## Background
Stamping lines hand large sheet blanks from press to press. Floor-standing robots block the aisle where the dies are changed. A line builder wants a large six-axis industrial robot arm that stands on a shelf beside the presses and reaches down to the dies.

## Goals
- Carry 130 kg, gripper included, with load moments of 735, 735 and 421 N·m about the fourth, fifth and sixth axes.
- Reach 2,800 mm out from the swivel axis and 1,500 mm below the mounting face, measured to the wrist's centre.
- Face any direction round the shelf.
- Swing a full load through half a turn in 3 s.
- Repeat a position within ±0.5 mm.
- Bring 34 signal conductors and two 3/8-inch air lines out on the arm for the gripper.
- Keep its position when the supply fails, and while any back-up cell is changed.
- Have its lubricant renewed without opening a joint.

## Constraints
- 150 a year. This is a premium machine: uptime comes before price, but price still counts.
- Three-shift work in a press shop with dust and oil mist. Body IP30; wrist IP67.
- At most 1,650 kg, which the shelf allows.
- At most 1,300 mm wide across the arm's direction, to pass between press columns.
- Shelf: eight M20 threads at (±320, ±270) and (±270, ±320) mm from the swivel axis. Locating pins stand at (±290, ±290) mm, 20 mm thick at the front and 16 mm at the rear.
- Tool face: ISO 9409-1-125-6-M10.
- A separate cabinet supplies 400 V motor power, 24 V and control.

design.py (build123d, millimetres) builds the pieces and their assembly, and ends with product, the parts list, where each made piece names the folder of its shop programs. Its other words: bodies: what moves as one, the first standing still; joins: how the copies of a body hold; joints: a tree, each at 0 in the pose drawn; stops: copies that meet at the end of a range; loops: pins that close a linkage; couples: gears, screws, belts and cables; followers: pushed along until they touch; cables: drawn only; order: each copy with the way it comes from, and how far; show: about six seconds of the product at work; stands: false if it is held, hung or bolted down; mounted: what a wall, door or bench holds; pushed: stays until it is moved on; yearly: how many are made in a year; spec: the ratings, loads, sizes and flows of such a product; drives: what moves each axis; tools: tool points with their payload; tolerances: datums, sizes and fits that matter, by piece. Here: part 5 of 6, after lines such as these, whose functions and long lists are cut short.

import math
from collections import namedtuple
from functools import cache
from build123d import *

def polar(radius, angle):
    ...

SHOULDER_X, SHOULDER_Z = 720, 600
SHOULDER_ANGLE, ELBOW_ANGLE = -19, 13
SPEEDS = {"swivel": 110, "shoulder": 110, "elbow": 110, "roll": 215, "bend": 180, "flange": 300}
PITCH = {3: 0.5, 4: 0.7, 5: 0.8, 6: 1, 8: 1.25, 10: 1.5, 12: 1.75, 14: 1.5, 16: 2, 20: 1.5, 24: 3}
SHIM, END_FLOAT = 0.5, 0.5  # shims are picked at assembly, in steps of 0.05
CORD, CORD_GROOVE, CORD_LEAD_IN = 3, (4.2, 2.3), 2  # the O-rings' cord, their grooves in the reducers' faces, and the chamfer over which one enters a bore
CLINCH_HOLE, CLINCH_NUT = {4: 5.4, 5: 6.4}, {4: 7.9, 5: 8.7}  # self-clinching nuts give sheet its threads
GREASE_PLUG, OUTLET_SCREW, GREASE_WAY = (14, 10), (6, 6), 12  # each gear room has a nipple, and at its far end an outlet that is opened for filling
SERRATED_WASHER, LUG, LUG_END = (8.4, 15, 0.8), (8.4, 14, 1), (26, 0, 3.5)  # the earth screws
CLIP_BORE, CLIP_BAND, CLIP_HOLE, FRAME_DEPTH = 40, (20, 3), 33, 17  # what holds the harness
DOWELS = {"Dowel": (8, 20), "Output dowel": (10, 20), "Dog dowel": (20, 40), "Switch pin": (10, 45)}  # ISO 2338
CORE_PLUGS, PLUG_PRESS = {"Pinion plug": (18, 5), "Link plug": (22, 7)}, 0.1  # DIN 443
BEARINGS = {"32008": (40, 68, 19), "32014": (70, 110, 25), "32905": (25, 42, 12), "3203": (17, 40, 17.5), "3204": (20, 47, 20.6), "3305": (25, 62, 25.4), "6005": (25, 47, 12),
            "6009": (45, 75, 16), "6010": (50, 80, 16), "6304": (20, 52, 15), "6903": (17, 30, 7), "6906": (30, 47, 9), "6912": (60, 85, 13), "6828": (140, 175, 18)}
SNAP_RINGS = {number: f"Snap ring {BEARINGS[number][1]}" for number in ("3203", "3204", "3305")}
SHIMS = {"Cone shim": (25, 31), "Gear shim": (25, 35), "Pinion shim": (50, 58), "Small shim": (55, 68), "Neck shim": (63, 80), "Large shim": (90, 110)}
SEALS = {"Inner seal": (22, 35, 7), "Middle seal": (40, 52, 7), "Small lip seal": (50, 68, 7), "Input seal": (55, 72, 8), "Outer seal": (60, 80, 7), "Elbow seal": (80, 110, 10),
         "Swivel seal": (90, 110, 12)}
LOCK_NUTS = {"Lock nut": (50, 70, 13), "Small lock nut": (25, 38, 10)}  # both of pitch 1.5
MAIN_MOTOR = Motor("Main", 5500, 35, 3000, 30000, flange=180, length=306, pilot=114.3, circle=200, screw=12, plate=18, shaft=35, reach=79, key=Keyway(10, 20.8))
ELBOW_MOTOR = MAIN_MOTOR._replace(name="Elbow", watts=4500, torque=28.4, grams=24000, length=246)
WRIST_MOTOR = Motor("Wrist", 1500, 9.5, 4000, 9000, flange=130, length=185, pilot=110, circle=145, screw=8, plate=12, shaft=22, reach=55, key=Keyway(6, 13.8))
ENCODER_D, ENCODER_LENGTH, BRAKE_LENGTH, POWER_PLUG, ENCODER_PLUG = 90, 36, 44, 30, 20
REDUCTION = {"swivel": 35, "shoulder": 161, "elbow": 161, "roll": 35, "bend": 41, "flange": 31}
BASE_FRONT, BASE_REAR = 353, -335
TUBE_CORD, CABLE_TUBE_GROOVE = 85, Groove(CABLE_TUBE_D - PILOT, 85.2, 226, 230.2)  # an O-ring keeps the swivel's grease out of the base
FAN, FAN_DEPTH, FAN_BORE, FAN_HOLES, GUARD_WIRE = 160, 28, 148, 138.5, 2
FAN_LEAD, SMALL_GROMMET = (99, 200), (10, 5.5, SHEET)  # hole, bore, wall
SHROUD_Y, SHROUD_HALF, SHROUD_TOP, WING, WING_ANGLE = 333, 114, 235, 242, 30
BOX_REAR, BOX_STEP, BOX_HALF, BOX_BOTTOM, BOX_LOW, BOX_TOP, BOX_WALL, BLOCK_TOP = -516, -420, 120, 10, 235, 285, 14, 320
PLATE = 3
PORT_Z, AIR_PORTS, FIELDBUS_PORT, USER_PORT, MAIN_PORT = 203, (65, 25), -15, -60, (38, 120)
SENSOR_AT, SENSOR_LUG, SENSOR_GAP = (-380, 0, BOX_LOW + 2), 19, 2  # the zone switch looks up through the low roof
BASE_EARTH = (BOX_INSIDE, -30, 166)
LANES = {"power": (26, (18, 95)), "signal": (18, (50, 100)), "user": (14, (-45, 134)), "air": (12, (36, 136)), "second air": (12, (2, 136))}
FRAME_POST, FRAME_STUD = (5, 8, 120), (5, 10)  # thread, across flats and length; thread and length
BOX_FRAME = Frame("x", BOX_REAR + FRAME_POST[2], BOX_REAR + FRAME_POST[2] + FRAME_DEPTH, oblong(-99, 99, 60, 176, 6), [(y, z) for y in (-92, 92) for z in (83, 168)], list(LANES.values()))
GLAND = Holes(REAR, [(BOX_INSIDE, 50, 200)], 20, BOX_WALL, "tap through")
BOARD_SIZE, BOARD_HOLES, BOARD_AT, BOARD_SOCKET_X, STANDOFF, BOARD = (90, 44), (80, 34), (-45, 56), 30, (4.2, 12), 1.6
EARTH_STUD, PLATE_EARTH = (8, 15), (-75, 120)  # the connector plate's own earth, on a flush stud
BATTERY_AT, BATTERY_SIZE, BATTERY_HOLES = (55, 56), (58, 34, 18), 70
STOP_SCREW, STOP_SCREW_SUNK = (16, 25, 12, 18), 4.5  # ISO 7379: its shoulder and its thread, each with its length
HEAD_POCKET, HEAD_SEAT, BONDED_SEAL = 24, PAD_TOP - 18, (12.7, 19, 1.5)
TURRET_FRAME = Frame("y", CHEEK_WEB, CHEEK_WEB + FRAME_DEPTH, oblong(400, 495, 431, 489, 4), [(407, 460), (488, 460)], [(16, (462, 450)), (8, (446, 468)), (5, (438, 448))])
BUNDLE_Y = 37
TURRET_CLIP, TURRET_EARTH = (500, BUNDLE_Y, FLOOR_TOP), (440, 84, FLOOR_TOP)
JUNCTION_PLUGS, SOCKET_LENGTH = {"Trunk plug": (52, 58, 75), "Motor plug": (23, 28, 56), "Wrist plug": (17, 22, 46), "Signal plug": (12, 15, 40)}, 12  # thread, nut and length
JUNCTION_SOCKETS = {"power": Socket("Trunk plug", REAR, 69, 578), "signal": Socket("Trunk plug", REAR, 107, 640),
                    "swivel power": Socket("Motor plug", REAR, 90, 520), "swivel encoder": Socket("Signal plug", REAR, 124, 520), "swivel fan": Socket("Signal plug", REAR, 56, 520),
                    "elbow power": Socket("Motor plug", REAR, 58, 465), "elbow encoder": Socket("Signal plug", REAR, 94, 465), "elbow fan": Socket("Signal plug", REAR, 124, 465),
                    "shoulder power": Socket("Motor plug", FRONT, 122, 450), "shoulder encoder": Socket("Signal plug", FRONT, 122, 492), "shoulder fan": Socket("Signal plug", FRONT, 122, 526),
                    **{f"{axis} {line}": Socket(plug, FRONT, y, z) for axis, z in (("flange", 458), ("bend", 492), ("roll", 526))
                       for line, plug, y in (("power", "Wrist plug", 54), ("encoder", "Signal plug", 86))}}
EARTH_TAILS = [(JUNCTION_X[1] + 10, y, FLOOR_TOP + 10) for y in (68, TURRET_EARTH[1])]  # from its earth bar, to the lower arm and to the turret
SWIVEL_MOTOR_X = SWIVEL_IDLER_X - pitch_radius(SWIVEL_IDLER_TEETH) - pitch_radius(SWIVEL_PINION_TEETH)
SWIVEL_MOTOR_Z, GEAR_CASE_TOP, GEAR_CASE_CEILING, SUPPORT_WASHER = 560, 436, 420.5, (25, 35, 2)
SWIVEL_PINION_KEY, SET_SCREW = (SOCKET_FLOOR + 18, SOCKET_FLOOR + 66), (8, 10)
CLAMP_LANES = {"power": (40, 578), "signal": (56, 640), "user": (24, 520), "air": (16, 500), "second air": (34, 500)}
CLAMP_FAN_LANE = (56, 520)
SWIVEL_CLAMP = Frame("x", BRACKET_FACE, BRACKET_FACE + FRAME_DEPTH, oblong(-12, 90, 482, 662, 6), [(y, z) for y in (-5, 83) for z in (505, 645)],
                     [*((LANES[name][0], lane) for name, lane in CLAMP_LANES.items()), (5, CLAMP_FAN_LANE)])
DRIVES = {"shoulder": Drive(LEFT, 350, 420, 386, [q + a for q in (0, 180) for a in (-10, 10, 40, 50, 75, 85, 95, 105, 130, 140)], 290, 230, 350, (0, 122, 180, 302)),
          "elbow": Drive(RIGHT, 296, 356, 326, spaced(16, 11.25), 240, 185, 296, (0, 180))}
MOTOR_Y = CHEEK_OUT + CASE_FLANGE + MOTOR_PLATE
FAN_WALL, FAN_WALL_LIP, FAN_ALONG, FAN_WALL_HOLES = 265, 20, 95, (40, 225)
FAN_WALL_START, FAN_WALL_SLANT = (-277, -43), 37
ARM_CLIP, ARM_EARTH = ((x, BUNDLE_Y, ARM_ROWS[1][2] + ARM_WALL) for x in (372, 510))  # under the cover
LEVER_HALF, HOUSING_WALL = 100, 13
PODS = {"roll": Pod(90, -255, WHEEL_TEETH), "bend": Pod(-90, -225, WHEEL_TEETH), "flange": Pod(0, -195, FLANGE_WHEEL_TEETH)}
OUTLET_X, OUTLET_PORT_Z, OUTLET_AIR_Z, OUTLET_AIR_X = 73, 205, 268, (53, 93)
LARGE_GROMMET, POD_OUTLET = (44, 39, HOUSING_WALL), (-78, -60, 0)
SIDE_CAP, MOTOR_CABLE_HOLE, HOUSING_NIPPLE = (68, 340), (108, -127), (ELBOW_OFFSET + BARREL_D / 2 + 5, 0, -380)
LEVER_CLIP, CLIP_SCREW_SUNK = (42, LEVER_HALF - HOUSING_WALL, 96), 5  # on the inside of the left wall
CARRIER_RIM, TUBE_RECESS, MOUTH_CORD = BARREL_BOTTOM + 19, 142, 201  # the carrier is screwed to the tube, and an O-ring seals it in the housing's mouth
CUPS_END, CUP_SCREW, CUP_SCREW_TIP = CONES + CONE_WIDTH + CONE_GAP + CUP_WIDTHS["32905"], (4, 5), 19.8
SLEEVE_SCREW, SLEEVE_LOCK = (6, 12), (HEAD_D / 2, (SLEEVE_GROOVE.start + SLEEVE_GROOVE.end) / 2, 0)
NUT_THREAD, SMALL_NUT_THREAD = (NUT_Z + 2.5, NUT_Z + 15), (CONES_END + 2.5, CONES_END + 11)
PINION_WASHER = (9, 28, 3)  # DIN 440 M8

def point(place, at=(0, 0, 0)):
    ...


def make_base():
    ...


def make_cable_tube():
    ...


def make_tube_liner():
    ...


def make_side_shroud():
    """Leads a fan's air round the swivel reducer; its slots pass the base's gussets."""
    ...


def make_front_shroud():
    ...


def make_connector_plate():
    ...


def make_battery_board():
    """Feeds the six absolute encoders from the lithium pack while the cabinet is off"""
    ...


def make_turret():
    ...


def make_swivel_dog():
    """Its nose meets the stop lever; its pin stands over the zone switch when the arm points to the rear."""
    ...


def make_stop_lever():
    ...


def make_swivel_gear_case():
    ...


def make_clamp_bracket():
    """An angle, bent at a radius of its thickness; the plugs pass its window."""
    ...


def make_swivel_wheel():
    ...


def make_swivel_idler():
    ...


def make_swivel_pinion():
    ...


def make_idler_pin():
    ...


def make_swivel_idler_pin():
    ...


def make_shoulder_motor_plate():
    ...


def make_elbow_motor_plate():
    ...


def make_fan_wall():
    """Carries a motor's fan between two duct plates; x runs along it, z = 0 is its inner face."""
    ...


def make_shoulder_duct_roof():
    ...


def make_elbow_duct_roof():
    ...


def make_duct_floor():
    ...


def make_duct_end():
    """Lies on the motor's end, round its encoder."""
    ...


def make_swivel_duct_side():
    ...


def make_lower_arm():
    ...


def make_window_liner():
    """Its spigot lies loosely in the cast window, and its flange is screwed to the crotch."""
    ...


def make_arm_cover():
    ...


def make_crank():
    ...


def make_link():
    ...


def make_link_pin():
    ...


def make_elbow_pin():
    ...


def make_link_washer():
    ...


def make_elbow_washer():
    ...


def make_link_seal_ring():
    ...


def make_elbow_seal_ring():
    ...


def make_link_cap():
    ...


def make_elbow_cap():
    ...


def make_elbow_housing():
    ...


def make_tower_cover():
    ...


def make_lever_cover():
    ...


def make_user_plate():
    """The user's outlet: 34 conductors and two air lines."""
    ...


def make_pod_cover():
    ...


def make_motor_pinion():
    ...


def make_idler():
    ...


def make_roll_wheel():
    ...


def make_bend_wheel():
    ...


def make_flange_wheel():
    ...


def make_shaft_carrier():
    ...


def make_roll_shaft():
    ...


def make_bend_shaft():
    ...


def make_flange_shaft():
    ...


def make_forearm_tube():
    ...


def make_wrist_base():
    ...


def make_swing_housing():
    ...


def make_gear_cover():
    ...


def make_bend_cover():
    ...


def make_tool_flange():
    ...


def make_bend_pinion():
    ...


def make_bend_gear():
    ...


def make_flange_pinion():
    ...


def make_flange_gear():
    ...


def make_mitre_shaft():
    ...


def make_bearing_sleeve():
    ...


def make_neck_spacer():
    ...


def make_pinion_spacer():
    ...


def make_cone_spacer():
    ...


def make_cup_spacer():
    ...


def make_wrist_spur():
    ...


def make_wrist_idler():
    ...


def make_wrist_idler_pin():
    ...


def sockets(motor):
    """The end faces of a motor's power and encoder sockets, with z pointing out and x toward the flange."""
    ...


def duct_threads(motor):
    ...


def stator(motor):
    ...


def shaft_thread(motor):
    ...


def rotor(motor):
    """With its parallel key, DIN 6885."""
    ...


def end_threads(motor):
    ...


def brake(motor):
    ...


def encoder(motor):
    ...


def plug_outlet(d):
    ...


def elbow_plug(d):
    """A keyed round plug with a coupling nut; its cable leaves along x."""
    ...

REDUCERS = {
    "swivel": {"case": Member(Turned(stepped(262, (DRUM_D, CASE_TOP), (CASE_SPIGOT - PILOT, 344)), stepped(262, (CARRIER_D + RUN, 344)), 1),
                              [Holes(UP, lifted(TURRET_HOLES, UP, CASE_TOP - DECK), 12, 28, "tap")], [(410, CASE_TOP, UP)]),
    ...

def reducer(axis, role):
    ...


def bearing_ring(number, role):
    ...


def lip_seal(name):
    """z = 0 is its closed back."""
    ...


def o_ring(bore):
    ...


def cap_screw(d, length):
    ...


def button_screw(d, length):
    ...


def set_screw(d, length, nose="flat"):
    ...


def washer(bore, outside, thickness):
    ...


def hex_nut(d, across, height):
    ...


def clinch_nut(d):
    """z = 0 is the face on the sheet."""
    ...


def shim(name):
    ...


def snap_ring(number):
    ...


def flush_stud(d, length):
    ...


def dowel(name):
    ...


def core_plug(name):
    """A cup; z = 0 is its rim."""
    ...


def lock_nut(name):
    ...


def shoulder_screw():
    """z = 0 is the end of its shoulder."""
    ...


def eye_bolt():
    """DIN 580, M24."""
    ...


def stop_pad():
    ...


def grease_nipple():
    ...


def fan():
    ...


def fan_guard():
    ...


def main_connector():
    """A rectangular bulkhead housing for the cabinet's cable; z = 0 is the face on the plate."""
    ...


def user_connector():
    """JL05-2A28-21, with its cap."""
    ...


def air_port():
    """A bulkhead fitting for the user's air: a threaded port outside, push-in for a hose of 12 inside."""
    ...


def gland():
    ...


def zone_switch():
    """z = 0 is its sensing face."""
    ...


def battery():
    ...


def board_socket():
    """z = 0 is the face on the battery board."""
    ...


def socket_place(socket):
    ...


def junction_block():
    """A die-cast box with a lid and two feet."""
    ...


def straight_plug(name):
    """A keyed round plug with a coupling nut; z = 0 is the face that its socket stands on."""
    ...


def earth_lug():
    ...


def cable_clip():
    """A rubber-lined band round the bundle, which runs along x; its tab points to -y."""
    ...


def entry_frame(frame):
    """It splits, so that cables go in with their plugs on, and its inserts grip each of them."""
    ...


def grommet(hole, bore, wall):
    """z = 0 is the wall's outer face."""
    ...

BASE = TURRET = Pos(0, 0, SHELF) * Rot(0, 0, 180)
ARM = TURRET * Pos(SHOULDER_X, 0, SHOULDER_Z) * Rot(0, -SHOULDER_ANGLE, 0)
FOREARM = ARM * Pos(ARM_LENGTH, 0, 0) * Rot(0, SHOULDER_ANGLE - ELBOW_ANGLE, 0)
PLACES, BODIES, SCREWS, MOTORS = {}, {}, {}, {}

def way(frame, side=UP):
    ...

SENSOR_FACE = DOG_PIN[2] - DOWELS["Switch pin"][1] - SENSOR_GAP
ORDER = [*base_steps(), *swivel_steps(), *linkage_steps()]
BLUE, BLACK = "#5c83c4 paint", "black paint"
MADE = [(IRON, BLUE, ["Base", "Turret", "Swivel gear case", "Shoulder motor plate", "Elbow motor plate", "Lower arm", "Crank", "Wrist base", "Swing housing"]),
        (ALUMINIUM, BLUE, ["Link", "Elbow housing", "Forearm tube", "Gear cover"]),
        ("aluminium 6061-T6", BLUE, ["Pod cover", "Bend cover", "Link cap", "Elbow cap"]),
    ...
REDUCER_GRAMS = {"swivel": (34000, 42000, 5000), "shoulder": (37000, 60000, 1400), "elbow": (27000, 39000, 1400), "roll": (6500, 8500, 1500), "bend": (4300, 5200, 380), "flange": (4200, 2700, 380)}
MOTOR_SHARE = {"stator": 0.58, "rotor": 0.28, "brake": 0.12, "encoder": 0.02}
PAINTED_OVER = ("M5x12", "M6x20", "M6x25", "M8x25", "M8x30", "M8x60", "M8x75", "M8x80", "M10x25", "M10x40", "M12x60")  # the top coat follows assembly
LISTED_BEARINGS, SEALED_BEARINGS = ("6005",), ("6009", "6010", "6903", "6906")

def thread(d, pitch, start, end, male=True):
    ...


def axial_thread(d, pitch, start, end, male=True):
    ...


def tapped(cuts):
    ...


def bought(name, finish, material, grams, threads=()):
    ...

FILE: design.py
def motor_pieces(motor):
    name = f"AC servo motor {motor.watts / 1000} kW 400 V, {motor.torque} N m, to {motor.top_rpm} rpm, flange {motor.flange}, with shaft seal, 24 V brake and absolute encoder"
    plugs = [[thread(d, 1.5, point(seat), point(seat, (0, 0, -0.5 * d)))] for d, seat in zip((POWER_PLUG, ENCODER_PLUG), sockets(motor))]
    threads = dict(zip(MOTOR_SHARE, (tapped(duct_threads(motor)), tapped(shaft_thread(motor)), plugs[0] + tapped(end_threads(motor)), plugs[1])))
    return {f"{motor.name} motor {part}": bought(name, "steel" if part == "rotor" else BLACK, "steel", round(share * motor.grams), threads[part]) for part, share in MOTOR_SHARE.items()}


def reducer_pieces(axis):
    name = f"{'hollow ' * (axis in ('swivel', 'roll'))}cycloidal reducer {REDUCTION[axis]}:1 with main bearings and seals, {2 * max(r for r, _ in REDUCERS[axis]['case'].shape.outside):.0f} across"
    return {f"{axis.title()} reducer {role}": bought(name, BLUE if role == "case" or (axis, role) == ("roll", "carrier") else "steel", "steel", grams, tapped(member.holes))
            for (role, member), grams in zip(REDUCERS[axis].items(), REDUCER_GRAMS[axis])}


def bearing_piece(number, role):
    bore, outside, width = BEARINGS[number]
    kind = {5: "tapered roller bearing", 4: "double-row angular ball bearing" if number[0] == "3" else "ball bearing"}[len(number)]
    grams = round((0.0017 if role == "inner" else 0.0026) * (outside ** 2 - bore ** 2) * width)
    return {"bought": f"BEARING {number}"} if number in LISTED_BEARINGS else bought(f"{kind} {number}{'-2RS' * (number in SEALED_BEARINGS)}, {bore} x {outside} x {width}", "steel", "steel", grams)


PIECES = {
    **{name: {"folder": name.lower().replace(" ", "_"), "material": material, "finish": finish} for material, finish, names in MADE for name in names},
    **{name: piece for motor in (MAIN_MOTOR, ELBOW_MOTOR, WRIST_MOTOR) for name, piece in motor_pieces(motor).items()},
    **{name: piece for axis in REDUCERS for name, piece in reducer_pieces(axis).items()},
    **{f"Bearing {number} {role}": bearing_piece(number, role) for number in BEARINGS for role in ("inner", "outer")},
    **{name: bought(f"radial shaft seal {bore} x {outside} x {width} NBR", "black rubber", "rubber NBR", round(0.45 * outside)) for name, (bore, outside, width) in SEALS.items()},
    **{f"O-ring {bore}": {"bought": f"ORING {bore}x{CORD}"} for members in REDUCERS.values() for member in members.values() for bore, _, _ in member.cords},
    **{name: bought(f"shim ring {bore} x {outside} x {SHIM}", "steel", "steel", round(0.003 * (outside ** 2 - bore ** 2))) for name, (bore, outside) in SHIMS.items()},
    **{f"Clinch nut M{d}": {"bought": f"CLINCH M{d}"} for d in CLINCH_NUT},
    **{name: {"bought": standard, **({"finish": BLUE} if name.split()[-1] in PAINTED_OVER else {})} for name, standard in SCREWS.items()},
    "Set screw": {"bought": f"ISO4026 M{SET_SCREW[0]}x{SET_SCREW[1]}"},
    **{f"O-ring {bore}": {"bought": f"ORING {bore}x{CORD}"} for bore in (TUBE_CORD, MOUTH_CORD)},
    **{name: {"bought": f"ISO2338 {d}x{length}"} for name, (d, length) in DOWELS.items()},
    **{name: bought(f"core plug DIN 443, {d}", "zinc steel" if name == "Pinion plug" else BLUE, "steel", round(0.25 * d)) for name, (d, _) in CORE_PLUGS.items()},
    **{name: bought(f"self-locking shaft nut M{d} x 1.5, {outside} x {height}", "steel", "steel", round(0.0058 * (outside ** 2 - d ** 2) * height), axial_thread(d, 1.5, 0, height, False))
       for name, (d, outside, height) in LOCK_NUTS.items()},
    "Shoulder screw": bought("shoulder screw ISO 7379 16 x 25, M12, class 12.9", "blackened steel", "steel", 90, axial_thread(STOP_SCREW[2], PITCH[STOP_SCREW[2]], 0, -STOP_SCREW[3])),
    "Sleeve screw": bought("dog-point set screw ISO 4028 M6 x 12", "blackened steel", "steel", 2, axial_thread(6, 1, 0, -8)),
    "Cup screw": bought("cone-point set screw ISO 4027 M4 x 5", "blackened steel", "steel", 0.3, axial_thread(4, 0.7, 0, -3.5)),
    **{name: bought(f"snap ring for bores SB {BEARINGS[number][1]}", "blackened steel", "spring steel", round(0.08 * BEARINGS[number][1])) for number, name in SNAP_RINGS.items()},
    "Grease plug": bought("screw plug DIN 906 M14 x 1.5", BLUE, "steel", 9, axial_thread(14, 1.5, 0, -GREASE_PLUG[1])),
    "Bonded seal": bought("bonded seal M12, steel and NBR", "zinc steel", "steel", 2),
    "Serrated washer": bought("serrated washer DIN 6798 A 8.4", "zinc steel", "steel", 1),
    "Earth lug": bought("ring terminal DIN 46234 8-6 for the earth lead", "tin", "copper", 3),
    "Cable clip": bought("rubber-lined cable clamp DIN 3016, 40 x 20", "black rubber", "steel", 45),
    "Box cable frame": bought("split cable entry frame with five strain-relief grommets", "black plastic", "PA6", 300),
    "Turret cable frame": bought("split cable entry frame with three strain-relief grommets", "black plastic", "PA6", 80),
    "Swivel cable clamp": bought("split cable clamp frame with six strain-relief grommets", "black plastic", "PA6", 260),
    "Small grommet": bought("cable grommet for a hole of 10 in sheet of 2", "black rubber", "rubber CR", 1),
    "Large grommet": bought("slit cable grommet for a hole of 44 in a wall of 13", "black rubber", "rubber CR", 9),
    "Earth stud": {"bought": f"STUD M{EARTH_STUD[0]}x{EARTH_STUD[1]}"},
    "Earth nut": {"bought": f"ISO4032 M{EARTH_STUD[0]}"},
    "Clip nut": {"bought": "ISO4032 M8"},
    "Frame stud": {"bought": f"STUD M{FRAME_STUD[0]}x{FRAME_STUD[1]}"},

    "Frame post": bought("hexagon spacer M5 x 120, tapped at both ends", "zinc steel", "steel", 45, [*axial_thread(5, 0.8, 0, 12, False), *axial_thread(5, 0.8, FRAME_POST[2], FRAME_POST[2] - 12, False)]),
    "Standoff": {"bought": f"STANDOFF M3x{STANDOFF[1]}"},
    "Support washer": bought("support washer DIN 988 25 x 35 x 2", "steel", "steel", 7),
    "Pinion washer": bought("washer DIN 440 M8", "zinc steel", "steel", 13),
    "Eye bolt": bought("eye bolt DIN 580 M24", BLUE, "steel", 870, axial_thread(24, 3, 0, -36)),
    "Stop pad": bought("polyurethane buffer 40 x 20 on an M10 stud", BLUE, "TPU", 45, axial_thread(10, 1.5, 0, -14)),
    "Grease nipple": bought("grease nipple DIN 71412 A M6", "zinc steel", "steel", 3, axial_thread(6, 1, 0, -5.5)),
    "Fan": bought("axial fan 160 x 28, 24 V 12 W", "black plastic", "PBT-GF30", 520),
    "Fan guard": bought("wire finger guard 160", "chrome", "steel", 90),
    "Main connector": bought("rectangular bulkhead connector, 500 V: 9 poles of 40 A, 9 of 16 A, 48 signal poles and earth", "grey paint", "aluminium", 380),
    "User connector": bought("round receptacle JL05-2A28-21 with cap, 37 poles", "zinc steel", "aluminium", 120),
    "Air port": bought("bulkhead air fitting M16 x 1.5, port Rc 3/8, for hose 12", "nickel", "brass", 45, axial_thread(16, 1.5, 0, -22)),
    "Port nut": bought("lock nut M16 x 1.5", "nickel", "brass", 9, axial_thread(16, 1.5, 0, 5, False)),
    "Gland": bought("cable gland M20 x 1.5", "black plastic", "PA6", 12, axial_thread(20, 1.5, 0, -10)),
    "Zone switch": bought("inductive proximity switch M18 x 1, 24 V, range 8", "nickel", "brass", 55, axial_thread(18, 1, 0, -48)),
    "Switch nut": bought("lock nut M18 x 1", "nickel", "brass", 7, axial_thread(18, 1, 0, 4, False)),
    "Battery": bought("lithium thionyl chloride pack 3.6 V 5.4 Ah in its holder, with fuse and plug", "black plastic", "ABS", 60),
    "Board socket": bought("keyed board socket, 2 poles, with press-in pins", "black plastic", "PA6", 1),
    "Junction block": bought("wired junction box 250 x 100 x 50, 500 V 40 A, with 17 keyed sockets, a screen between power and signals, and an earth bar", "grey paint", "aluminium", 2400,
                             [thread(JUNCTION_PLUGS[s.plug][0], 1, point(socket_place(s)), point(socket_place(s), (0, 0, SOCKET_LENGTH))) for s in JUNCTION_SOCKETS.values()]),
    **{name: bought(f"keyed straight plug M{JUNCTION_PLUGS[name][0]} with cable clamp, {poles}", "nickel", "aluminium", grams, axial_thread(JUNCTION_PLUGS[name][0], 1, 2, SOCKET_LENGTH, False))
       for name, poles, grams in (("Trunk plug", "with an insert for its trunk", 330), ("Motor plug", "6 poles, 30 A", 75), ("Wrist plug", "6 poles, 14 A", 40), ("Signal plug", "8 poles, screened", 15))},
    "Power plug": bought("keyed angle plug MS3108, 6 poles 46 A, with cable clamp, for power, earth and brake", "#4b5240 paint", "aluminium", 130, axial_thread(POWER_PLUG, 1.5, 0, -0.4 * POWER_PLUG, False)),
    "Encoder plug": bought("keyed angle plug CM10, 10 poles, with cable clamp, for the encoder", "nickel", "aluminium", 45, axial_thread(ENCODER_PLUG, 1.5, 0, -0.4 * ENCODER_PLUG, False))}
PIECES["Bend pinion"]["threads"] = axial_thread(LOCK_NUTS["Lock nut"][0], 1.5, *NUT_THREAD)
PIECES["Flange pinion"]["threads"] = axial_thread(LOCK_NUTS["Small lock nut"][0], 1.5, *SMALL_NUT_THREAD)


# ---------------------------------------------------------------- Harness

GREY, AIR, EARTH, WRAP = "#b4b2a8 rubber", "#8f9aa3 plastic", "#8db319 rubber", "#b4b2a8 plastic"


def leg(body, frame, *points):
    return [(body, Vector(point(frame, p))) for p in points]


def cable(d, finish, corners, radius=0):
    """Straight runs between corners, each a body and a point, joined by bends of up to a radius, or ten diameters; at a corner that doesn't turn, a clamp holds the cable."""
    runs = [b[1] - a[1] for a, b in zip(corners, corners[1:])]
    turns = [0, *(round(a.get_angle(b), 1) for a, b in zip(runs, runs[1:])), 0]
    needs = [math.tan(math.radians(turn) / 2) for turn in turns]
    room = [0.96 * run.length / (a + b or 1) for run, a, b in zip(runs, needs, needs[1:])]
    through = [(*corners[0], runs[0])]
    for k, (body, corner) in enumerate(corners[1:-1]):
        reach = min(min(room[k:k + 2]) * needs[k + 1], (radius or 10 * d) * needs[k + 1] + 5)
        through += [(body, corner - runs[k].normalized() * reach, runs[k]), (body, corner + runs[k + 1].normalized() * reach, runs[k + 1])] if turns[k + 1] else [(body, corner, runs[k])]
    return {"d": d, "finish": finish, "through": [[body, [round(v, 1) for v in at], [round(v, 3) for v in run.normalized()]] for body, at, run in (*through, (*corners[-1], runs[-1]))]}


def into_plug(name, axis, lead):
    """The last two corners of a cable to a motor's plug."""
    x, _, z = plug_outlet(POWER_PLUG if name == "Power plug" else ENCODER_PLUG)
    return leg("forearm" if axis in PODS else "turret", PLACES[name][list(MOTORS).index(axis)], (x + lead, 0, z), (x, 0, z))


def into_lug(body, copy, lead):
    return leg(body, PLACES["Earth lug"][copy], (LUG_END[0] + lead, *LUG_END[1:]), LUG_END)


def s_bend(start, end):
    """The two corners between runs along x that start and end at these points."""
    length = end[0] - start[0]
    reach = math.dist(start, end) ** 2 / 4 / length
    return (start[0] + reach, *start[1:]), (end[0] - reach, *end[1:])


def at_junction(line):
    """Where a cable leaves its plug on the junction box."""
    socket = JUNCTION_SOCKETS[line]
    return point(socket_place(socket), (0, 0, JUNCTION_PLUGS[socket.plug][2]))


def up_the_swivel(name, start):
    """From the connector plate in an S to the entry frame, through the tunnel, round its loop in the base, and up the lined tube to the turret's clamp; loop and upright share the swivel's twist."""
    lane, (back, out, level), (x, y), clamp = LANES[name][1], SERVICE_LOOPS[name], UPRIGHTS[name], CLAMP_LANES[name]
    return (leg("base", BASE, start, *s_bend(start, (BOX_FRAME.start, *lane)), (BOX_FRAME.end, *lane), (BASE_REAR + 15, *lane), (back, lane[0], level), (back, out, level), (x, out, level), (x, y, level))
            + leg("turret", TURRET, (x, y, clamp[1]), *((along, *clamp) for along in (SWIVEL_CLAMP.start - 12, SWIVEL_CLAMP.start, SWIVEL_CLAMP.end))))


def trunk(name, port):
    end = at_junction(name)
    return cable(LANES[name][0], GREY, up_the_swivel(name, (PLUG_SIDE, port, MAIN_PORT[1])) + leg("turret", TURRET, *s_bend((SWIVEL_CLAMP.end, *CLAMP_LANES[name]), end), end))


PLUG_SIDE, BUNDLE_RADIUS = BOX_REAR - PLATE + 20, 140
SERVICE_LOOPS = {"power": (-158, 182, 35), "signal": (-140, 185, 75), "user": (-150, -180, 30), "air": (-110, -170, 60), "second air": (-150, -150, 100)}
UPRIGHTS = {"power": (6, 14), "signal": (-17, 8), "user": (0, -10), "air": (13, -18), "second air": (22, -2)}
CLIP_MIDDLE = CLIP_BORE / 2 + CLIP_BAND[1]
LOW_ON_TURRET, LOW_IN_ARM, IN_LEVER = TURRET_CLIP[2] + CLIP_MIDDLE, ARM_CLIP[2] + CLIP_MIDDLE, (LEVER_CLIP[1] - CLIP_MIDDLE, LEVER_CLIP[2])
# The bundle lies in a spiral wrap that fills its three clips: on the turret, in the lower arm and in the elbow lever. It bows up under the shoulder axis, and once more across the inside of the arm.
# From the arm's clip to the lever's it has 880, of which the full fold takes 844; over the elbow's whole range no bend is under 120, three times its diameter.
BUNDLE_TO_ARM = (leg("turret", TURRET, *((x, BUNDLE_Y, z) for x, z in ((TURRET_CLIP[0] - 15, LOW_ON_TURRET), (TURRET_CLIP[0], LOW_ON_TURRET), (575, LOW_ON_TURRET), (660, 565), (790, 560))))
                 + leg("arm", ARM, *((x, BUNDLE_Y, LOW_IN_ARM) for x in (230, ARM_CLIP[0] + CLIP_BAND[0] / 2))))
BUNDLE = (BUNDLE_TO_ARM + leg("arm", ARM, (470, BUNDLE_Y, LOW_IN_ARM), (540, -80, -5), (710, -85, -10), (770, 0, -95), (910, 90, -100))
          + leg("forearm", FOREARM, (-45, *IN_LEVER), *((LEVER_CLIP[0] + j * CLIP_BAND[0] / 2, *IN_LEVER) for j in (-1, 1))))
IN_WRAP = {"user": (7.1, 8.6), "air": (-12.1, 0.5), "second air": (-5.8, 10.7), "earth": (-1.8, -15.5), "roll power": (-0.8, -1.5), "bend power": (-7.7, -10.1), "flange power": (4.7, -11),
           "roll encoder": (14.6, 1), "bend encoder": (8.2, -1.8), "flange encoder": (12.8, -7)}  # across and above its middle
SWIVEL_LOOP, SWIVEL_LOOP_Y, SWIVEL_LOOP_RADIUS, SWIVEL_WRAP = [(-40, 400), (-430, 400), (-180, 650)], 172, 102, 34  # the swivel motor's two cables, in a wrap of their own


def in_bundle(line):
    """The corners of one cable in the bundle: it keeps its place in the wrap through each bend."""
    aside, corners = Vector(way(TURRET, (0, *IN_WRAP[line]))), []
    runs = [(b[1] - a[1]).normalized() for a, b in zip(BUNDLE, BUNDLE[1:])]
    for (body, middle), before, after in zip(BUNDLE, [runs[0], *runs], [*runs, runs[-1]]):
        mitre = (before + after).normalized()
        corners.append((body, middle + aside - before * aside.dot(mitre) / before.dot(mitre)))
        aside -= mitre * 2 * aside.dot(mitre)
    return corners


def into_bundle(line, start):
    across, above = IN_WRAP[line]
    return leg("turret", TURRET, start, *s_bend(start, (TURRET_CLIP[0] - 15, BUNDLE_Y + across, LOW_ON_TURRET + above))) + in_bundle(line)[1:]


def out_of_bundle(line, x):
    return x, *point(FOREARM.inverse(), in_bundle(line)[-1][1])[1:]


def main_motor_cables(axis):
    j = DRIVES[axis].side[1]
    (u, v), (du, dv) = FAN_WALL_START, polar(1, 90 - FAN_WALL_SLANT)
    fan_x, fan_y = SHOULDER_X + u + FAN_ALONG * du - 16 * dv, MOTOR_Y + v + FAN_ALONG * dv + 16 * du
    ends = [("power", GREY, into_plug("Power plug", axis, 190)),
            ("encoder", GREY, leg("turret", TURRET, (500, j * (MOTOR_Y + MOTORS[axis][0].length - 18), 480)) + into_plug("Encoder plug", axis, 60)),
            ("fan", "black rubber", leg("turret", TURRET, (fan_x, j * fan_y, 420), (fan_x, j * fan_y, SHOULDER_Z - FAN / 2)))]
    cables = []
    for k, ((d, (x, z)), (line, finish, end)) in enumerate(zip(TURRET_FRAME.cables, ends)):
        plug, back, aside = at_junction(f"{axis} {line}"), 146 - 14 * k, -148 - 13 * k  # the elbow's cables pass behind the crank
        start = [(x, *plug[1:]), *[(x, 175, z)] * bool(k)] if j > 0 else [(back, *plug[1:]), (back, aside, z), (x, aside, z)]
        cables.append(cable(d, finish, leg("turret", TURRET, plug, *start, *((x, j * y, z) for y in (TURRET_FRAME.start, TURRET_FRAME.end, 290 - 15 * k))) + end))
    return cables


def swivel_motor_cable(line, d, across, lead):
    plug, y = at_junction(f"swivel {line}"), SWIVEL_LOOP_Y + across
    return cable(d, GREY, leg("turret", TURRET, plug, (175, *plug[1:]), (80, y, 500), *((x, y, z) for x, z in SWIVEL_LOOP)) + into_plug(f"{line.title()} plug", "swivel", lead), SWIVEL_LOOP_RADIUS)


def wrist_motor_cables(axis):
    """Down the elbow lever and out through a grommet, each encoder cable above its power cable."""
    (x, z), (down_at, shift) = MOTOR_CABLE_HOLE, {"bend": (-10, 0), "roll": (20, -6), "flange": (48, 7)}[axis]
    j, cables = -1 if axis == "bend" else 1, []
    for name, d, rise in (("Power plug", 11, -6), ("Encoder plug", 7, 6)):
        line = f"{axis} {name.split()[0].lower()}"
        outside = [(x + shift, 134 - 2 * rise, z + rise), (330, 134, z + 50 + 4 * rise)] if axis == "flange" else [(x + shift, j * (112 + rise), z + rise)]
        cables.append(cable(d, GREY, into_bundle(line, at_junction(line)) + leg("forearm", FOREARM, out_of_bundle(line, x - 6 + rise), (x + shift, down_at + j * rise, z + rise), *outside)
                            + into_plug(name, axis, 2 * d), BUNDLE_RADIUS))
    return cables


def user_line(name, finish, start, low, rise_at, end):
    """Runs unbroken from the connector plate to the outlet on the elbow lever; on the turret it passes low between the crank and the junction box."""
    corner = out_of_bundle(name, rise_at)
    return cable(LANES[name][0], finish, up_the_swivel(name, start) + leg("turret", TURRET, (146, *CLAMP_LANES[name]), (198, 24, low)) + into_bundle(name, (390, 24, low))[1:]
                 + leg("forearm", FOREARM, corner, (end[0], corner[1] - 20, end[2]), end), BUNDLE_RADIUS)


def slack_lead(start, y, top, *rest):
    """From the main connector up into the box in a loop, by which the plate can be drawn off."""
    return leg("base", BASE, (PLUG_SIDE, *start), (-479, *start), (-479, y, top), (-440, y, top), *rest)


def base_fan_cable(j):
    """Out of the box by its gland, round the drum, and through the shroud's grommet."""
    x, z = -j * FAN_LEAD[0], FAN_LEAD[1]
    (_, y, level), lane = GLAND.points[0], 80 + 3 * j
    return cable(5, "black rubber", slack_lead((68 + 3 * j, 134), lane, 255, (-440, lane, 195), (-385, y, level + 3 * j), (-264, y, level + 3 * j), (-250, j * 130, 225), (-150, j * 255, 243),
                                               (x, j * 285, z), (x, j * SHROUD_Y, z), (x, j * (SHROUD_Y + 22), z), (-j * FAN / 2, j * (SHROUD_Y + 22), z)))


ON_STANDOFFS = BOX_REAR - PLATE + STANDOFF[1]
# Supply: the cabinet (380-480 V AC, 7.5 kVA) holds the main breaker, the fuses of each 24 V and 5 V rail, six servo amplifiers, and the two-channel stop circuit, whose contactors
# cut their power and the brakes' 24 V, and stay open after a loss of supply until they are reset. It is left out.
# Motor power, 400 V from each motor's amplifier: swivel and shoulder 16 A (40 A peak) and elbow 13 A (33 A peak) on 4 mm2 in cables of 16; each wrist motor 5 A (13 A peak) on 1.5 mm2 in cables of 11.
# Earth: from the main connector by leads of 6 mm2 to its plate and to the base, by the power trunk to the junction box, from there by two more to the turret and the lower arm,
# and by a core of each power cable to its motor and the casting under it.
# Brakes, 24 V DC from the cabinet's brake relays: 1.3 A on each main motor, 0.5 A on each wrist motor, on one pair of its power cable.
# Encoders, 5 V DC 0.2 A each and a serial pair to their amplifier, in cables of 8 and 7; their 3.6 V stand-by rail (0.2 mA) comes from the fused lithium pack through the battery board,
# whose diodes keep each pack from being charged, by the cabinet or by a second pack during a change.
# Auxiliary 24 V DC 3 A from the cabinet: five fans of 0.5 A on cables of 5, and the zone switch, which tells the controller that the arm points to the rear.
# The power trunk of 26 and the signal trunk of 18 carry most of these from the main connector to the junction box on the turret. The user has 34 conductors and two air lines;
# the third port on the connector plate is kept for a fieldbus cable, which isn't drawn
CABLES = [trunk("power", 20), trunk("signal", 52),
          user_line("user", "black rubber", (PLUG_SIDE - 2, USER_PORT, PORT_Z), 474, 126, (OUTLET_X, 12 - LEVER_HALF, OUTLET_PORT_Z)),
          *(user_line(name, AIR, (PLUG_SIDE + 2, port, PORT_Z), low, rise_at, (outlet, 16 - LEVER_HALF, OUTLET_AIR_Z))
            for name, port, low, rise_at, outlet in zip(("air", "second air"), AIR_PORTS, (446, 460), (122, 104), OUTLET_AIR_X[::-1])),
          *(c for axis in DRIVES for c in main_motor_cables(axis)), *(c for axis in PODS for c in wrist_motor_cables(axis)),
          swivel_motor_cable("power", 16, -4, 70), swivel_motor_cable("encoder", 8, 8.5, 45),
          cable(5, "black rubber", leg("turret", TURRET, at_junction("swivel fan"), (SWIVEL_CLAMP.start, *CLAMP_FAN_LANE), (80, *CLAMP_FAN_LANE), (-120, 70, 490), (-130, -150, 450), (SWIVEL_MOTOR_X, -150, 450), (SWIVEL_MOTOR_X, -117, 580),
                                       (SWIVEL_MOTOR_X, -117, 652))),
          base_fan_cable(1), base_fan_cable(-1),
          cable(6, "black rubber", slack_lead((30, 136), -12, 247, (-440, -12, 190), (*SENSOR_AT[:2], 190), (*SENSOR_AT[:2], SENSOR_FACE - 48))),
          cable(4, "red rubber", leg("base", BASE, (ON_STANDOFFS + BATTERY_SIZE[2], 40, 56), (-460, 40, 56), (-460, BOARD_AT[0] + BOARD_SOCKET_X, 56), (BOX_REAR + 18, BOARD_AT[0] + BOARD_SOCKET_X, 56))),
          cable(5, "black rubber", leg("base", BASE, (BOX_REAR + 18, BOARD_AT[0] - BOARD_SOCKET_X, 56), (-450, BOARD_AT[0] - BOARD_SOCKET_X, 56), (-455, 38, 106), (PLUG_SIDE, 38, 106))),
          cable(5, EARTH, leg("base", BASE, (PLUG_SIDE, 8, 106), (-470, 8, 106), (-470, -27, PLATE_EARTH[1])) + into_lug("base", 0, 22)),
          cable(5, EARTH, slack_lead((6, 136), BASE_EARTH[1], 255, (-440, BASE_EARTH[1], BASE_EARTH[2] + LUG_END[0] + 20)) + into_lug("base", 1, 20)),
          cable(5, EARTH, leg("turret", TURRET, EARTH_TAILS[1], (385, *EARTH_TAILS[1][1:])) + into_lug("turret", 2, 14)),
          cable(5, EARTH, into_bundle("earth", EARTH_TAILS[0])[:len(BUNDLE_TO_ARM) + 2] + leg("arm", ARM, (410, BUNDLE_Y + IN_WRAP["earth"][0], LOW_IN_ARM + IN_WRAP["earth"][1])) + into_lug("arm", 3, 30), BUNDLE_RADIUS),
          cable(CLIP_BORE - 0.2, WRAP, BUNDLE, BUNDLE_RADIUS),
          cable(SWIVEL_WRAP, WRAP, leg("turret", TURRET, *((x, SWIVEL_LOOP_Y, z) for x, z in ((-140, SWIVEL_LOOP[0][1]), SWIVEL_LOOP[1], (-240, 590)))), SWIVEL_LOOP_RADIUS)]


# With 130 kg on the flange, the worst pose asks 4270 N m of the shoulder and 3190 of the elbow, since the link takes the forearm's moment past the shoulder drive.
def drive(axis, stage=1, efficiency=0.8, **words):
    """What a motor gives at its joint, through the spur stage and the reducer; the peak is two and a half times the rated torque."""
    motor, _, copies = MOTORS[axis]
    rated = round(motor.torque * stage * REDUCTION[axis] * efficiency)
    return {"joint": axis, "by": copies[:2], "rated": rated, "peak": round(2.5 * rated), "speed": SPEEDS[axis], "brake": True, **words}


def move(seconds, swivel, shoulder, elbow, roll=0, flange=0):
    return {"move": {"swivel": swivel, "shoulder": shoulder, "elbow": elbow, "roll": roll, "bend": -ELBOW_ANGLE - elbow, "flange": flange}, "seconds": seconds}


if __name__ == "__main__":
    assembly = Compound(children=[
        PLACES["Base"][0] * make_base(),  # Base-1
        *[place * make_side_shroud() for place in PLACES["Side shroud"]],  # Side shroud
        PLACES["Front shroud"][0] * make_front_shroud(),  # Front shroud-1
        PLACES["Connector plate"][0] * make_connector_plate(),  # Connector plate-1
        PLACES["Battery board"][0] * make_battery_board(),  # Battery board-1
        PLACES["Cable tube"][0] * make_cable_tube(),  # Cable tube-1
        PLACES["Turret"][0] * make_turret(),  # Turret-1
        PLACES["Swivel wheel"][0] * make_swivel_wheel(),  # Swivel wheel-1
        PLACES["Swivel idler"][0] * make_swivel_idler(),  # Swivel idler-1
        PLACES["Swivel pinion"][0] * make_swivel_pinion(),  # Swivel pinion-1
        PLACES["Swivel idler pin"][0] * make_swivel_idler_pin(),  # Swivel idler pin-1
        PLACES["Swivel gear case"][0] * make_swivel_gear_case(),  # Swivel gear case-1
        *[place * make_fan_wall() for place in PLACES["Fan wall"]],  # Fan wall
        *[place * make_swivel_duct_side() for place in PLACES["Swivel duct side"]],  # Swivel duct side
        PLACES["Swivel dog"][0] * make_swivel_dog(),  # Swivel dog-1
        PLACES["Stop lever"][0] * make_stop_lever(),  # Stop lever-1
        PLACES["Lower arm"][0] * make_lower_arm(),  # Lower arm-1
        PLACES["Crank"][0] * make_crank(),  # Crank-1
        PLACES["Link"][0] * make_link(),  # Link-1
        PLACES["Shoulder motor plate"][0] * make_shoulder_motor_plate(),  # Shoulder motor plate-1
        *[place * make_duct_end() for place in PLACES["Duct end"]],  # Duct end
        PLACES["Shoulder duct roof"][0] * make_shoulder_duct_roof(),  # Shoulder duct roof-1
        *[place * make_duct_floor() for place in PLACES["Duct floor"]],  # Duct floor
        PLACES["Elbow motor plate"][0] * make_elbow_motor_plate(),  # Elbow motor plate-1
        PLACES["Elbow duct roof"][0] * make_elbow_duct_roof(),  # Elbow duct roof-1
        PLACES["Wrist base"][0] * make_wrist_base(),  # Wrist base-1
        PLACES["Swing housing"][0] * make_swing_housing(),  # Swing housing-1
        PLACES["Bend gear"][0] * make_bend_gear(),  # Bend gear-1
        PLACES["Bend pinion"][0] * make_bend_pinion(),  # Bend pinion-1
        PLACES["Flange gear"][0] * make_flange_gear(),  # Flange gear-1
        *[place * make_mitre_shaft() for place in PLACES["Mitre shaft"]],  # Mitre shaft
        *[place * make_wrist_spur() for place in PLACES["Wrist spur"]],  # Wrist spur
        PLACES["Wrist idler"][0] * make_wrist_idler(),  # Wrist idler-1
        PLACES["Flange pinion"][0] * make_flange_pinion(),  # Flange pinion-1
        PLACES["Cup spacer"][0] * make_cup_spacer(),  # Cup spacer-1
        *[place * make_cone_spacer() for place in PLACES["Cone spacer"]],  # Cone spacer
        PLACES["Pinion spacer"][0] * make_pinion_spacer(),  # Pinion spacer-1
        *[place * make_neck_spacer() for place in PLACES["Neck spacer"]],  # Neck spacer
        PLACES["Wrist idler pin"][0] * make_wrist_idler_pin(),  # Wrist idler pin-1
        PLACES["Tool flange"][0] * make_tool_flange(),  # Tool flange-1
        *[place * make_bearing_sleeve() for place in PLACES["Bearing sleeve"]],  # Bearing sleeve
        PLACES["Bend cover"][0] * make_bend_cover(),  # Bend cover-1
        PLACES["Gear cover"][0] * make_gear_cover(),  # Gear cover-1
        PLACES["Elbow housing"][0] * make_elbow_housing(),  # Elbow housing-1
        PLACES["Roll wheel"][0] * make_roll_wheel(),  # Roll wheel-1
        PLACES["Roll shaft"][0] * make_roll_shaft(),  # Roll shaft-1
        PLACES["Bend wheel"][0] * make_bend_wheel(),  # Bend wheel-1
        PLACES["Bend shaft"][0] * make_bend_shaft(),  # Bend shaft-1
        PLACES["Flange wheel"][0] * make_flange_wheel(),  # Flange wheel-1
        PLACES["Flange shaft"][0] * make_flange_shaft(),  # Flange shaft-1
        PLACES["Shaft carrier"][0] * make_shaft_carrier(),  # Shaft carrier-1
        PLACES["Forearm tube"][0] * make_forearm_tube(),  # Forearm tube-1
        PLACES["User plate"][0] * make_user_plate(),  # User plate-1
        *[place * make_idler() for place in PLACES["Idler"]],  # Idler
        *[place * make_motor_pinion() for place in PLACES["Motor pinion"]],  # Motor pinion
        *[place * make_idler_pin() for place in PLACES["Idler pin"]],  # Idler pin
        *[place * make_pod_cover() for place in PLACES["Pod cover"]],  # Pod cover
        PLACES["Tower cover"][0] * make_tower_cover(),  # Tower cover-1
        PLACES["Lever cover"][0] * make_lever_cover(),  # Lever cover-1
        *[place * make_elbow_seal_ring() for place in PLACES["Elbow seal ring"]],  # Elbow seal ring
        PLACES["Elbow pin"][0] * make_elbow_pin(),  # Elbow pin-1
        PLACES["Elbow washer"][0] * make_elbow_washer(),  # Elbow washer-1
        *[place * make_elbow_cap() for place in PLACES["Elbow cap"]],  # Elbow cap
        *[place * make_link_seal_ring() for place in PLACES["Link seal ring"]],  # Link seal ring
        *[place * make_link_pin() for place in PLACES["Link pin"]],  # Link pin
        *[place * make_link_washer() for place in PLACES["Link washer"]],  # Link washer
        *[place * make_link_cap() for place in PLACES["Link cap"]],  # Link cap
        PLACES["Arm cover"][0] * make_arm_cover(),  # Arm cover-1
        PLACES["Window liner"][0] * make_window_liner(),  # Window liner-1
        PLACES["Tube liner"][0] * make_tube_liner(),  # Tube liner-1
        PLACES["Clamp bracket"][0] * make_clamp_bracket(),  # Clamp bracket-1
        *[place * stator(MAIN_MOTOR) for place in PLACES["Main motor stator"]],  # Main motor stator
        *[place * rotor(MAIN_MOTOR) for place in PLACES["Main motor rotor"]],  # Main motor rotor
        *[place * brake(MAIN_MOTOR) for place in PLACES["Main motor brake"]],  # Main motor brake
        *[place * encoder(MAIN_MOTOR) for place in PLACES["Main motor encoder"]],  # Main motor encoder
        PLACES["Elbow motor stator"][0] * stator(ELBOW_MOTOR),  # Elbow motor stator-1
        PLACES["Elbow motor rotor"][0] * rotor(ELBOW_MOTOR),  # Elbow motor rotor-1
        PLACES["Elbow motor brake"][0] * brake(ELBOW_MOTOR),  # Elbow motor brake-1
        PLACES["Elbow motor encoder"][0] * encoder(ELBOW_MOTOR),  # Elbow motor encoder-1
        *[place * stator(WRIST_MOTOR) for place in PLACES["Wrist motor stator"]],  # Wrist motor stator
        *[place * rotor(WRIST_MOTOR) for place in PLACES["Wrist motor rotor"]],  # Wrist motor rotor
        *[place * brake(WRIST_MOTOR) for place in PLACES["Wrist motor brake"]],  # Wrist motor brake
        *[place * encoder(WRIST_MOTOR) for place in PLACES["Wrist motor encoder"]],  # Wrist motor encoder
        PLACES["Swivel reducer case"][0] * reducer("swivel", "case"),  # Swivel reducer case-1
        PLACES["Swivel reducer carrier"][0] * reducer("swivel", "carrier"),  # Swivel reducer carrier-1
        PLACES["Swivel reducer input"][0] * reducer("swivel", "input"),  # Swivel reducer input-1
        PLACES["Shoulder reducer case"][0] * reducer("shoulder", "case"),  # Shoulder reducer case-1
        PLACES["Shoulder reducer carrier"][0] * reducer("shoulder", "carrier"),  # Shoulder reducer carrier-1
        PLACES["Shoulder reducer input"][0] * reducer("shoulder", "input"),  # Shoulder reducer input-1
        PLACES["Elbow reducer case"][0] * reducer("elbow", "case"),  # Elbow reducer case-1
        PLACES["Elbow reducer carrier"][0] * reducer("elbow", "carrier"),  # Elbow reducer carrier-1
        PLACES["Elbow reducer input"][0] * reducer("elbow", "input"),  # Elbow reducer input-1
        PLACES["Bend reducer case"][0] * reducer("bend", "case"),  # Bend reducer case-1
        PLACES["Bend reducer carrier"][0] * reducer("bend", "carrier"),  # Bend reducer carrier-1
        PLACES["Bend reducer input"][0] * reducer("bend", "input"),  # Bend reducer input-1
        PLACES["Flange reducer case"][0] * reducer("flange", "case"),  # Flange reducer case-1
        PLACES["Flange reducer carrier"][0] * reducer("flange", "carrier"),  # Flange reducer carrier-1
        PLACES["Flange reducer input"][0] * reducer("flange", "input"),  # Flange reducer input-1
        PLACES["Roll reducer case"][0] * reducer("roll", "case"),  # Roll reducer case-1
        PLACES["Roll reducer carrier"][0] * reducer("roll", "carrier"),  # Roll reducer carrier-1
        PLACES["Roll reducer input"][0] * reducer("roll", "input"),  # Roll reducer input-1
        PLACES["Bearing 6828 inner"][0] * bearing_ring("6828", "inner"),  # Bearing 6828 inner-1
        PLACES["Bearing 6828 outer"][0] * bearing_ring("6828", "outer"),  # Bearing 6828 outer-1
        PLACES["Bearing 3305 inner"][0] * bearing_ring("3305", "inner"),  # Bearing 3305 inner-1
        PLACES["Bearing 3305 outer"][0] * bearing_ring("3305", "outer"),  # Bearing 3305 outer-1
        PLACES["Bearing 6304 inner"][0] * bearing_ring("6304", "inner"),  # Bearing 6304 inner-1
        PLACES["Bearing 6304 outer"][0] * bearing_ring("6304", "outer"),  # Bearing 6304 outer-1
        *[place * bearing_ring("32905", "inner") for place in PLACES["Bearing 32905 inner"]],  # Bearing 32905 inner
        *[place * bearing_ring("32905", "outer") for place in PLACES["Bearing 32905 outer"]],  # Bearing 32905 outer
        *[place * bearing_ring("6010", "inner") for place in PLACES["Bearing 6010 inner"]],  # Bearing 6010 inner
        *[place * bearing_ring("6010", "outer") for place in PLACES["Bearing 6010 outer"]],  # Bearing 6010 outer
        PLACES["Bearing 6912 inner"][0] * bearing_ring("6912", "inner"),  # Bearing 6912 inner-1
        PLACES["Bearing 6912 outer"][0] * bearing_ring("6912", "outer"),  # Bearing 6912 outer-1
        PLACES["Bearing 3204 inner"][0] * bearing_ring("3204", "inner"),  # Bearing 3204 inner-1
        PLACES["Bearing 3204 outer"][0] * bearing_ring("3204", "outer"),  # Bearing 3204 outer-1
        PLACES["Bearing 6009 inner"][0] * bearing_ring("6009", "inner"),  # Bearing 6009 inner-1
        PLACES["Bearing 6009 outer"][0] * bearing_ring("6009", "outer"),  # Bearing 6009 outer-1
        PLACES["Bearing 6906 inner"][0] * bearing_ring("6906", "inner"),  # Bearing 6906 inner-1
        PLACES["Bearing 6906 outer"][0] * bearing_ring("6906", "outer"),  # Bearing 6906 outer-1
        PLACES["Bearing 6903 inner"][0] * bearing_ring("6903", "inner"),  # Bearing 6903 inner-1
        PLACES["Bearing 6903 outer"][0] * bearing_ring("6903", "outer"),  # Bearing 6903 outer-1
        PLACES["Bearing 6005 inner"][0] * bearing_ring("6005", "inner"),  # Bearing 6005 inner-1
        PLACES["Bearing 6005 outer"][0] * bearing_ring("6005", "outer"),  # Bearing 6005 outer-1
        *[place * bearing_ring("3203", "inner") for place in PLACES["Bearing 3203 inner"]],  # Bearing 3203 inner
        *[place * bearing_ring("3203", "outer") for place in PLACES["Bearing 3203 outer"]],  # Bearing 3203 outer
        *[place * bearing_ring("32014", "inner") for place in PLACES["Bearing 32014 inner"]],  # Bearing 32014 inner
        *[place * bearing_ring("32014", "outer") for place in PLACES["Bearing 32014 outer"]],  # Bearing 32014 outer
        *[place * bearing_ring("32008", "inner") for place in PLACES["Bearing 32008 inner"]],  # Bearing 32008 inner
        *[place * bearing_ring("32008", "outer") for place in PLACES["Bearing 32008 outer"]],  # Bearing 32008 outer
        PLACES["O-ring 85"][0] * o_ring(85),  # O-ring 85-1
        PLACES["O-ring 410"][0] * o_ring(410),  # O-ring 410-1
        PLACES["O-ring 250"][0] * o_ring(250),  # O-ring 250-1
        PLACES["Swivel seal"][0] * lip_seal("Swivel seal"),  # Swivel seal-1
        PLACES["O-ring 354"][0] * o_ring(354),  # O-ring 354-1
        *[place * o_ring(148) for place in PLACES["O-ring 148"]],  # O-ring 148
        PLACES["O-ring 260"][0] * o_ring(260),  # O-ring 260-1
        *[place * lip_seal("Input seal") for place in PLACES["Input seal"]],  # Input seal
        PLACES["O-ring 300"][0] * o_ring(300),  # O-ring 300-1
        PLACES["O-ring 215"][0] * o_ring(215),  # O-ring 215-1
        PLACES["O-ring 175"][0] * o_ring(175),  # O-ring 175-1
        PLACES["O-ring 125"][0] * o_ring(125),  # O-ring 125-1
        PLACES["O-ring 120"][0] * o_ring(120),  # O-ring 120-1
        PLACES["O-ring 90"][0] * o_ring(90),  # O-ring 90-1
        *[place * lip_seal("Inner seal") for place in PLACES["Inner seal"]],  # Inner seal
        *[place * lip_seal("Outer seal") for place in PLACES["Outer seal"]],  # Outer seal
        PLACES["O-ring 110"][0] * o_ring(110),  # O-ring 110-1
        PLACES["O-ring 201"][0] * o_ring(201),  # O-ring 201-1
        PLACES["Middle seal"][0] * lip_seal("Middle seal"),  # Middle seal-1
        *[place * lip_seal("Elbow seal") for place in PLACES["Elbow seal"]],  # Elbow seal
        *[place * lip_seal("Small lip seal") for place in PLACES["Small lip seal"]],  # Small lip seal
        *[place * clinch_nut(5) for place in PLACES["Clinch nut M5"]],  # Clinch nut M5
        *[place * clinch_nut(4) for place in PLACES["Clinch nut M4"]],  # Clinch nut M4
        *[place * grommet(*SMALL_GROMMET) for place in PLACES["Small grommet"]],  # Small grommet
        *[place * fan() for place in PLACES["Fan"]],  # Fan
        *[place * fan_guard() for place in PLACES["Fan guard"]],  # Fan guard
        *[place * washer(3, *STANDOFF) for place in PLACES["Standoff"]],  # Standoff
        PLACES["Earth stud"][0] * flush_stud(*EARTH_STUD),  # Earth stud-1
        *[place * washer(*SERRATED_WASHER) for place in PLACES["Serrated washer"]],  # Serrated washer
        *[place * earth_lug() for place in PLACES["Earth lug"]],  # Earth lug
        PLACES["Earth nut"][0] * hex_nut(8, 13, 6.8),  # Earth nut-1
        *[place * board_socket() for place in PLACES["Board socket"]],  # Board socket
        PLACES["Battery"][0] * battery(),  # Battery-1
        PLACES["Main connector"][0] * main_connector(),  # Main connector-1
        *[place * user_connector() for place in PLACES["User connector"]],  # User connector
        *[place * air_port() for place in PLACES["Air port"]],  # Air port
        *[place * hex_nut(16, 22, 5) for place in PLACES["Port nut"]],  # Port nut
        *[place * flush_stud(*FRAME_STUD) for place in PLACES["Frame stud"]],  # Frame stud
        *[place * hex_nut(*FRAME_POST) for place in PLACES["Frame post"]],  # Frame post
        PLACES["Box cable frame"][0] * entry_frame(BOX_FRAME),  # Box cable frame-1
        PLACES["Swivel cable clamp"][0] * entry_frame(SWIVEL_CLAMP),  # Swivel cable clamp-1
        PLACES["Gland"][0] * gland(),  # Gland-1
        PLACES["Zone switch"][0] * zone_switch(),  # Zone switch-1
        *[place * hex_nut(18, 24, 4) for place in PLACES["Switch nut"]],  # Switch nut
        *[place * washer(*BONDED_SEAL) for place in PLACES["Bonded seal"]],  # Bonded seal
        *[place * washer(*SUPPORT_WASHER) for place in PLACES["Support washer"]],  # Support washer
        *[place * dowel("Dowel") for place in PLACES["Dowel"]],  # Dowel
        *[place * grease_nipple() for place in PLACES["Grease nipple"]],  # Grease nipple
        *[place * set_screw(*GREASE_PLUG) for place in PLACES["Grease plug"]],  # Grease plug
        PLACES["Set screw"][0] * set_screw(*SET_SCREW),  # Set screw-1
        *[place * elbow_plug(POWER_PLUG) for place in PLACES["Power plug"]],  # Power plug
        *[place * elbow_plug(ENCODER_PLUG) for place in PLACES["Encoder plug"]],  # Encoder plug
        PLACES["Switch pin"][0] * dowel("Switch pin"),  # Switch pin-1
        *[place * dowel("Dog dowel") for place in PLACES["Dog dowel"]],  # Dog dowel
        PLACES["Shoulder screw"][0] * shoulder_screw(),  # Shoulder screw-1
        PLACES["Junction block"][0] * junction_block(),  # Junction block-1
        *[place * straight_plug("Trunk plug") for place in PLACES["Trunk plug"]],  # Trunk plug
        *[place * straight_plug("Motor plug") for place in PLACES["Motor plug"]],  # Motor plug
        *[place * straight_plug("Signal plug") for place in PLACES["Signal plug"]],  # Signal plug

        *[place * straight_plug("Wrist plug") for place in PLACES["Wrist plug"]],  # Wrist plug
        *[place * cable_clip() for place in PLACES["Cable clip"]],  # Cable clip
        *[place * entry_frame(TURRET_FRAME) for place in PLACES["Turret cable frame"]],  # Turret cable frame
        *[place * eye_bolt() for place in PLACES["Eye bolt"]],  # Eye bolt
        *[place * core_plug("Link plug") for place in PLACES["Link plug"]],  # Link plug
        *[place * stop_pad() for place in PLACES["Stop pad"]],  # Stop pad
        *[place * shim("Gear shim") for place in PLACES["Gear shim"]],  # Gear shim
        PLACES["Small lock nut"][0] * lock_nut("Small lock nut"),  # Small lock nut-1
        PLACES["Pinion plug"][0] * core_plug("Pinion plug"),  # Pinion plug-1
        PLACES["Pinion shim"][0] * shim("Pinion shim"),  # Pinion shim-1
        PLACES["Lock nut"][0] * lock_nut("Lock nut"),  # Lock nut-1
        *[place * dowel("Output dowel") for place in PLACES["Output dowel"]],  # Output dowel
        PLACES["Neck shim"][0] * shim("Neck shim"),  # Neck shim-1
        *[place * washer(*PINION_WASHER) for place in PLACES["Pinion washer"]],  # Pinion washer
        PLACES["Sleeve screw"][0] * set_screw(*SLEEVE_SCREW, "dog"),  # Sleeve screw-1
        *[place * set_screw(*CUP_SCREW, "cone") for place in PLACES["Cup screw"]],  # Cup screw
        *[place * shim("Cone shim") for place in PLACES["Cone shim"]],  # Cone shim
        *[place * snap_ring("3203") for place in PLACES["Snap ring 40"]],  # Snap ring 40
        PLACES["Snap ring 47"][0] * snap_ring("3204"),  # Snap ring 47-1
        PLACES["Snap ring 62"][0] * snap_ring("3305"),  # Snap ring 62-1
        PLACES["Clip nut"][0] * hex_nut(8, 13, 6.8),  # Clip nut-1
        *[place * grommet(*LARGE_GROMMET) for place in PLACES["Large grommet"]],  # Large grommet
        *[place * shim("Large shim") for place in PLACES["Large shim"]],  # Large shim
        *[place * shim("Small shim") for place in PLACES["Small shim"]],  # Small shim
        *[place * cap_screw(3, 6) for place in PLACES["Screw M3x6"]],  # Screw M3x6
        *[place * cap_screw(3, 8) for place in PLACES["Screw M3x8"]],  # Screw M3x8
        *[place * cap_screw(4, 10) for place in PLACES["Screw M4x10"]],  # Screw M4x10
        *[place * cap_screw(5, 12) for place in PLACES["Screw M5x12"]],  # Screw M5x12
        *[place * cap_screw(5, 25) for place in PLACES["Screw M5x25"]],  # Screw M5x25
        *[place * cap_screw(6, 12) for place in PLACES["Screw M6x12"]],  # Screw M6x12
        *[place * cap_screw(6, 20) for place in PLACES["Screw M6x20"]],  # Screw M6x20
        *[place * cap_screw(6, 25) for place in PLACES["Screw M6x25"]],  # Screw M6x25
        *[place * cap_screw(8, 12) for place in PLACES["Screw M8x12"]],  # Screw M8x12
        *[place * cap_screw(8, 20) for place in PLACES["Screw M8x20"]],  # Screw M8x20
        *[place * cap_screw(8, 25) for place in PLACES["Screw M8x25"]],  # Screw M8x25
        *[place * cap_screw(8, 30) for place in PLACES["Screw M8x30"]],  # Screw M8x30
        *[place * cap_screw(8, 45) for place in PLACES["Screw M8x45"]],  # Screw M8x45
        *[place * cap_screw(8, 60) for place in PLACES["Screw M8x60"]],  # Screw M8x60
        *[place * cap_screw(8, 75) for place in PLACES["Screw M8x75"]],  # Screw M8x75
        *[place * cap_screw(8, 80) for place in PLACES["Screw M8x80"]],  # Screw M8x80
        *[place * cap_screw(10, 25) for place in PLACES["Screw M10x25"]],  # Screw M10x25
        *[place * cap_screw(10, 40) for place in PLACES["Screw M10x40"]],  # Screw M10x40
        *[place * cap_screw(10, 60) for place in PLACES["Screw M10x60"]],  # Screw M10x60
        PLACES["Screw M12x25"][0] * cap_screw(12, 25),  # Screw M12x25-1
        *[place * cap_screw(12, 30) for place in PLACES["Screw M12x30"]],  # Screw M12x30
        *[place * cap_screw(12, 40) for place in PLACES["Screw M12x40"]],  # Screw M12x40
        *[place * cap_screw(12, 60) for place in PLACES["Screw M12x60"]],  # Screw M12x60
        *[place * cap_screw(16, 35) for place in PLACES["Screw M16x35"]],  # Screw M16x35
        *[place * cap_screw(16, 55) for place in PLACES["Screw M16x55"]],  # Screw M16x55
        *[place * cap_screw(16, 150) for place in PLACES["Screw M16x150"]],  # Screw M16x150
        *[place * button_screw(4, 35) for place in PLACES["Button screw M4x35"]],  # Button screw M4x35
        *[place * button_screw(5, 8) for place in PLACES["Button screw M5x8"]],  # Button screw M5x8
        *[place * button_screw(6, 6) for place in PLACES["Button screw M6x6"]],  # Button screw M6x6
        *[place * button_screw(6, 10) for place in PLACES["Button screw M6x10"]],  # Button screw M6x10
        *[place * button_screw(8, 16) for place in PLACES["Button screw M8x16"]],  # Button screw M8x16
        PLACES["Button screw M8x20"][0] * button_screw(8, 20),  # Button screw M8x20-1
        *[place * button_screw(10, 20) for place in PLACES["Button screw M10x20"]],  # Button screw M10x20
    ])
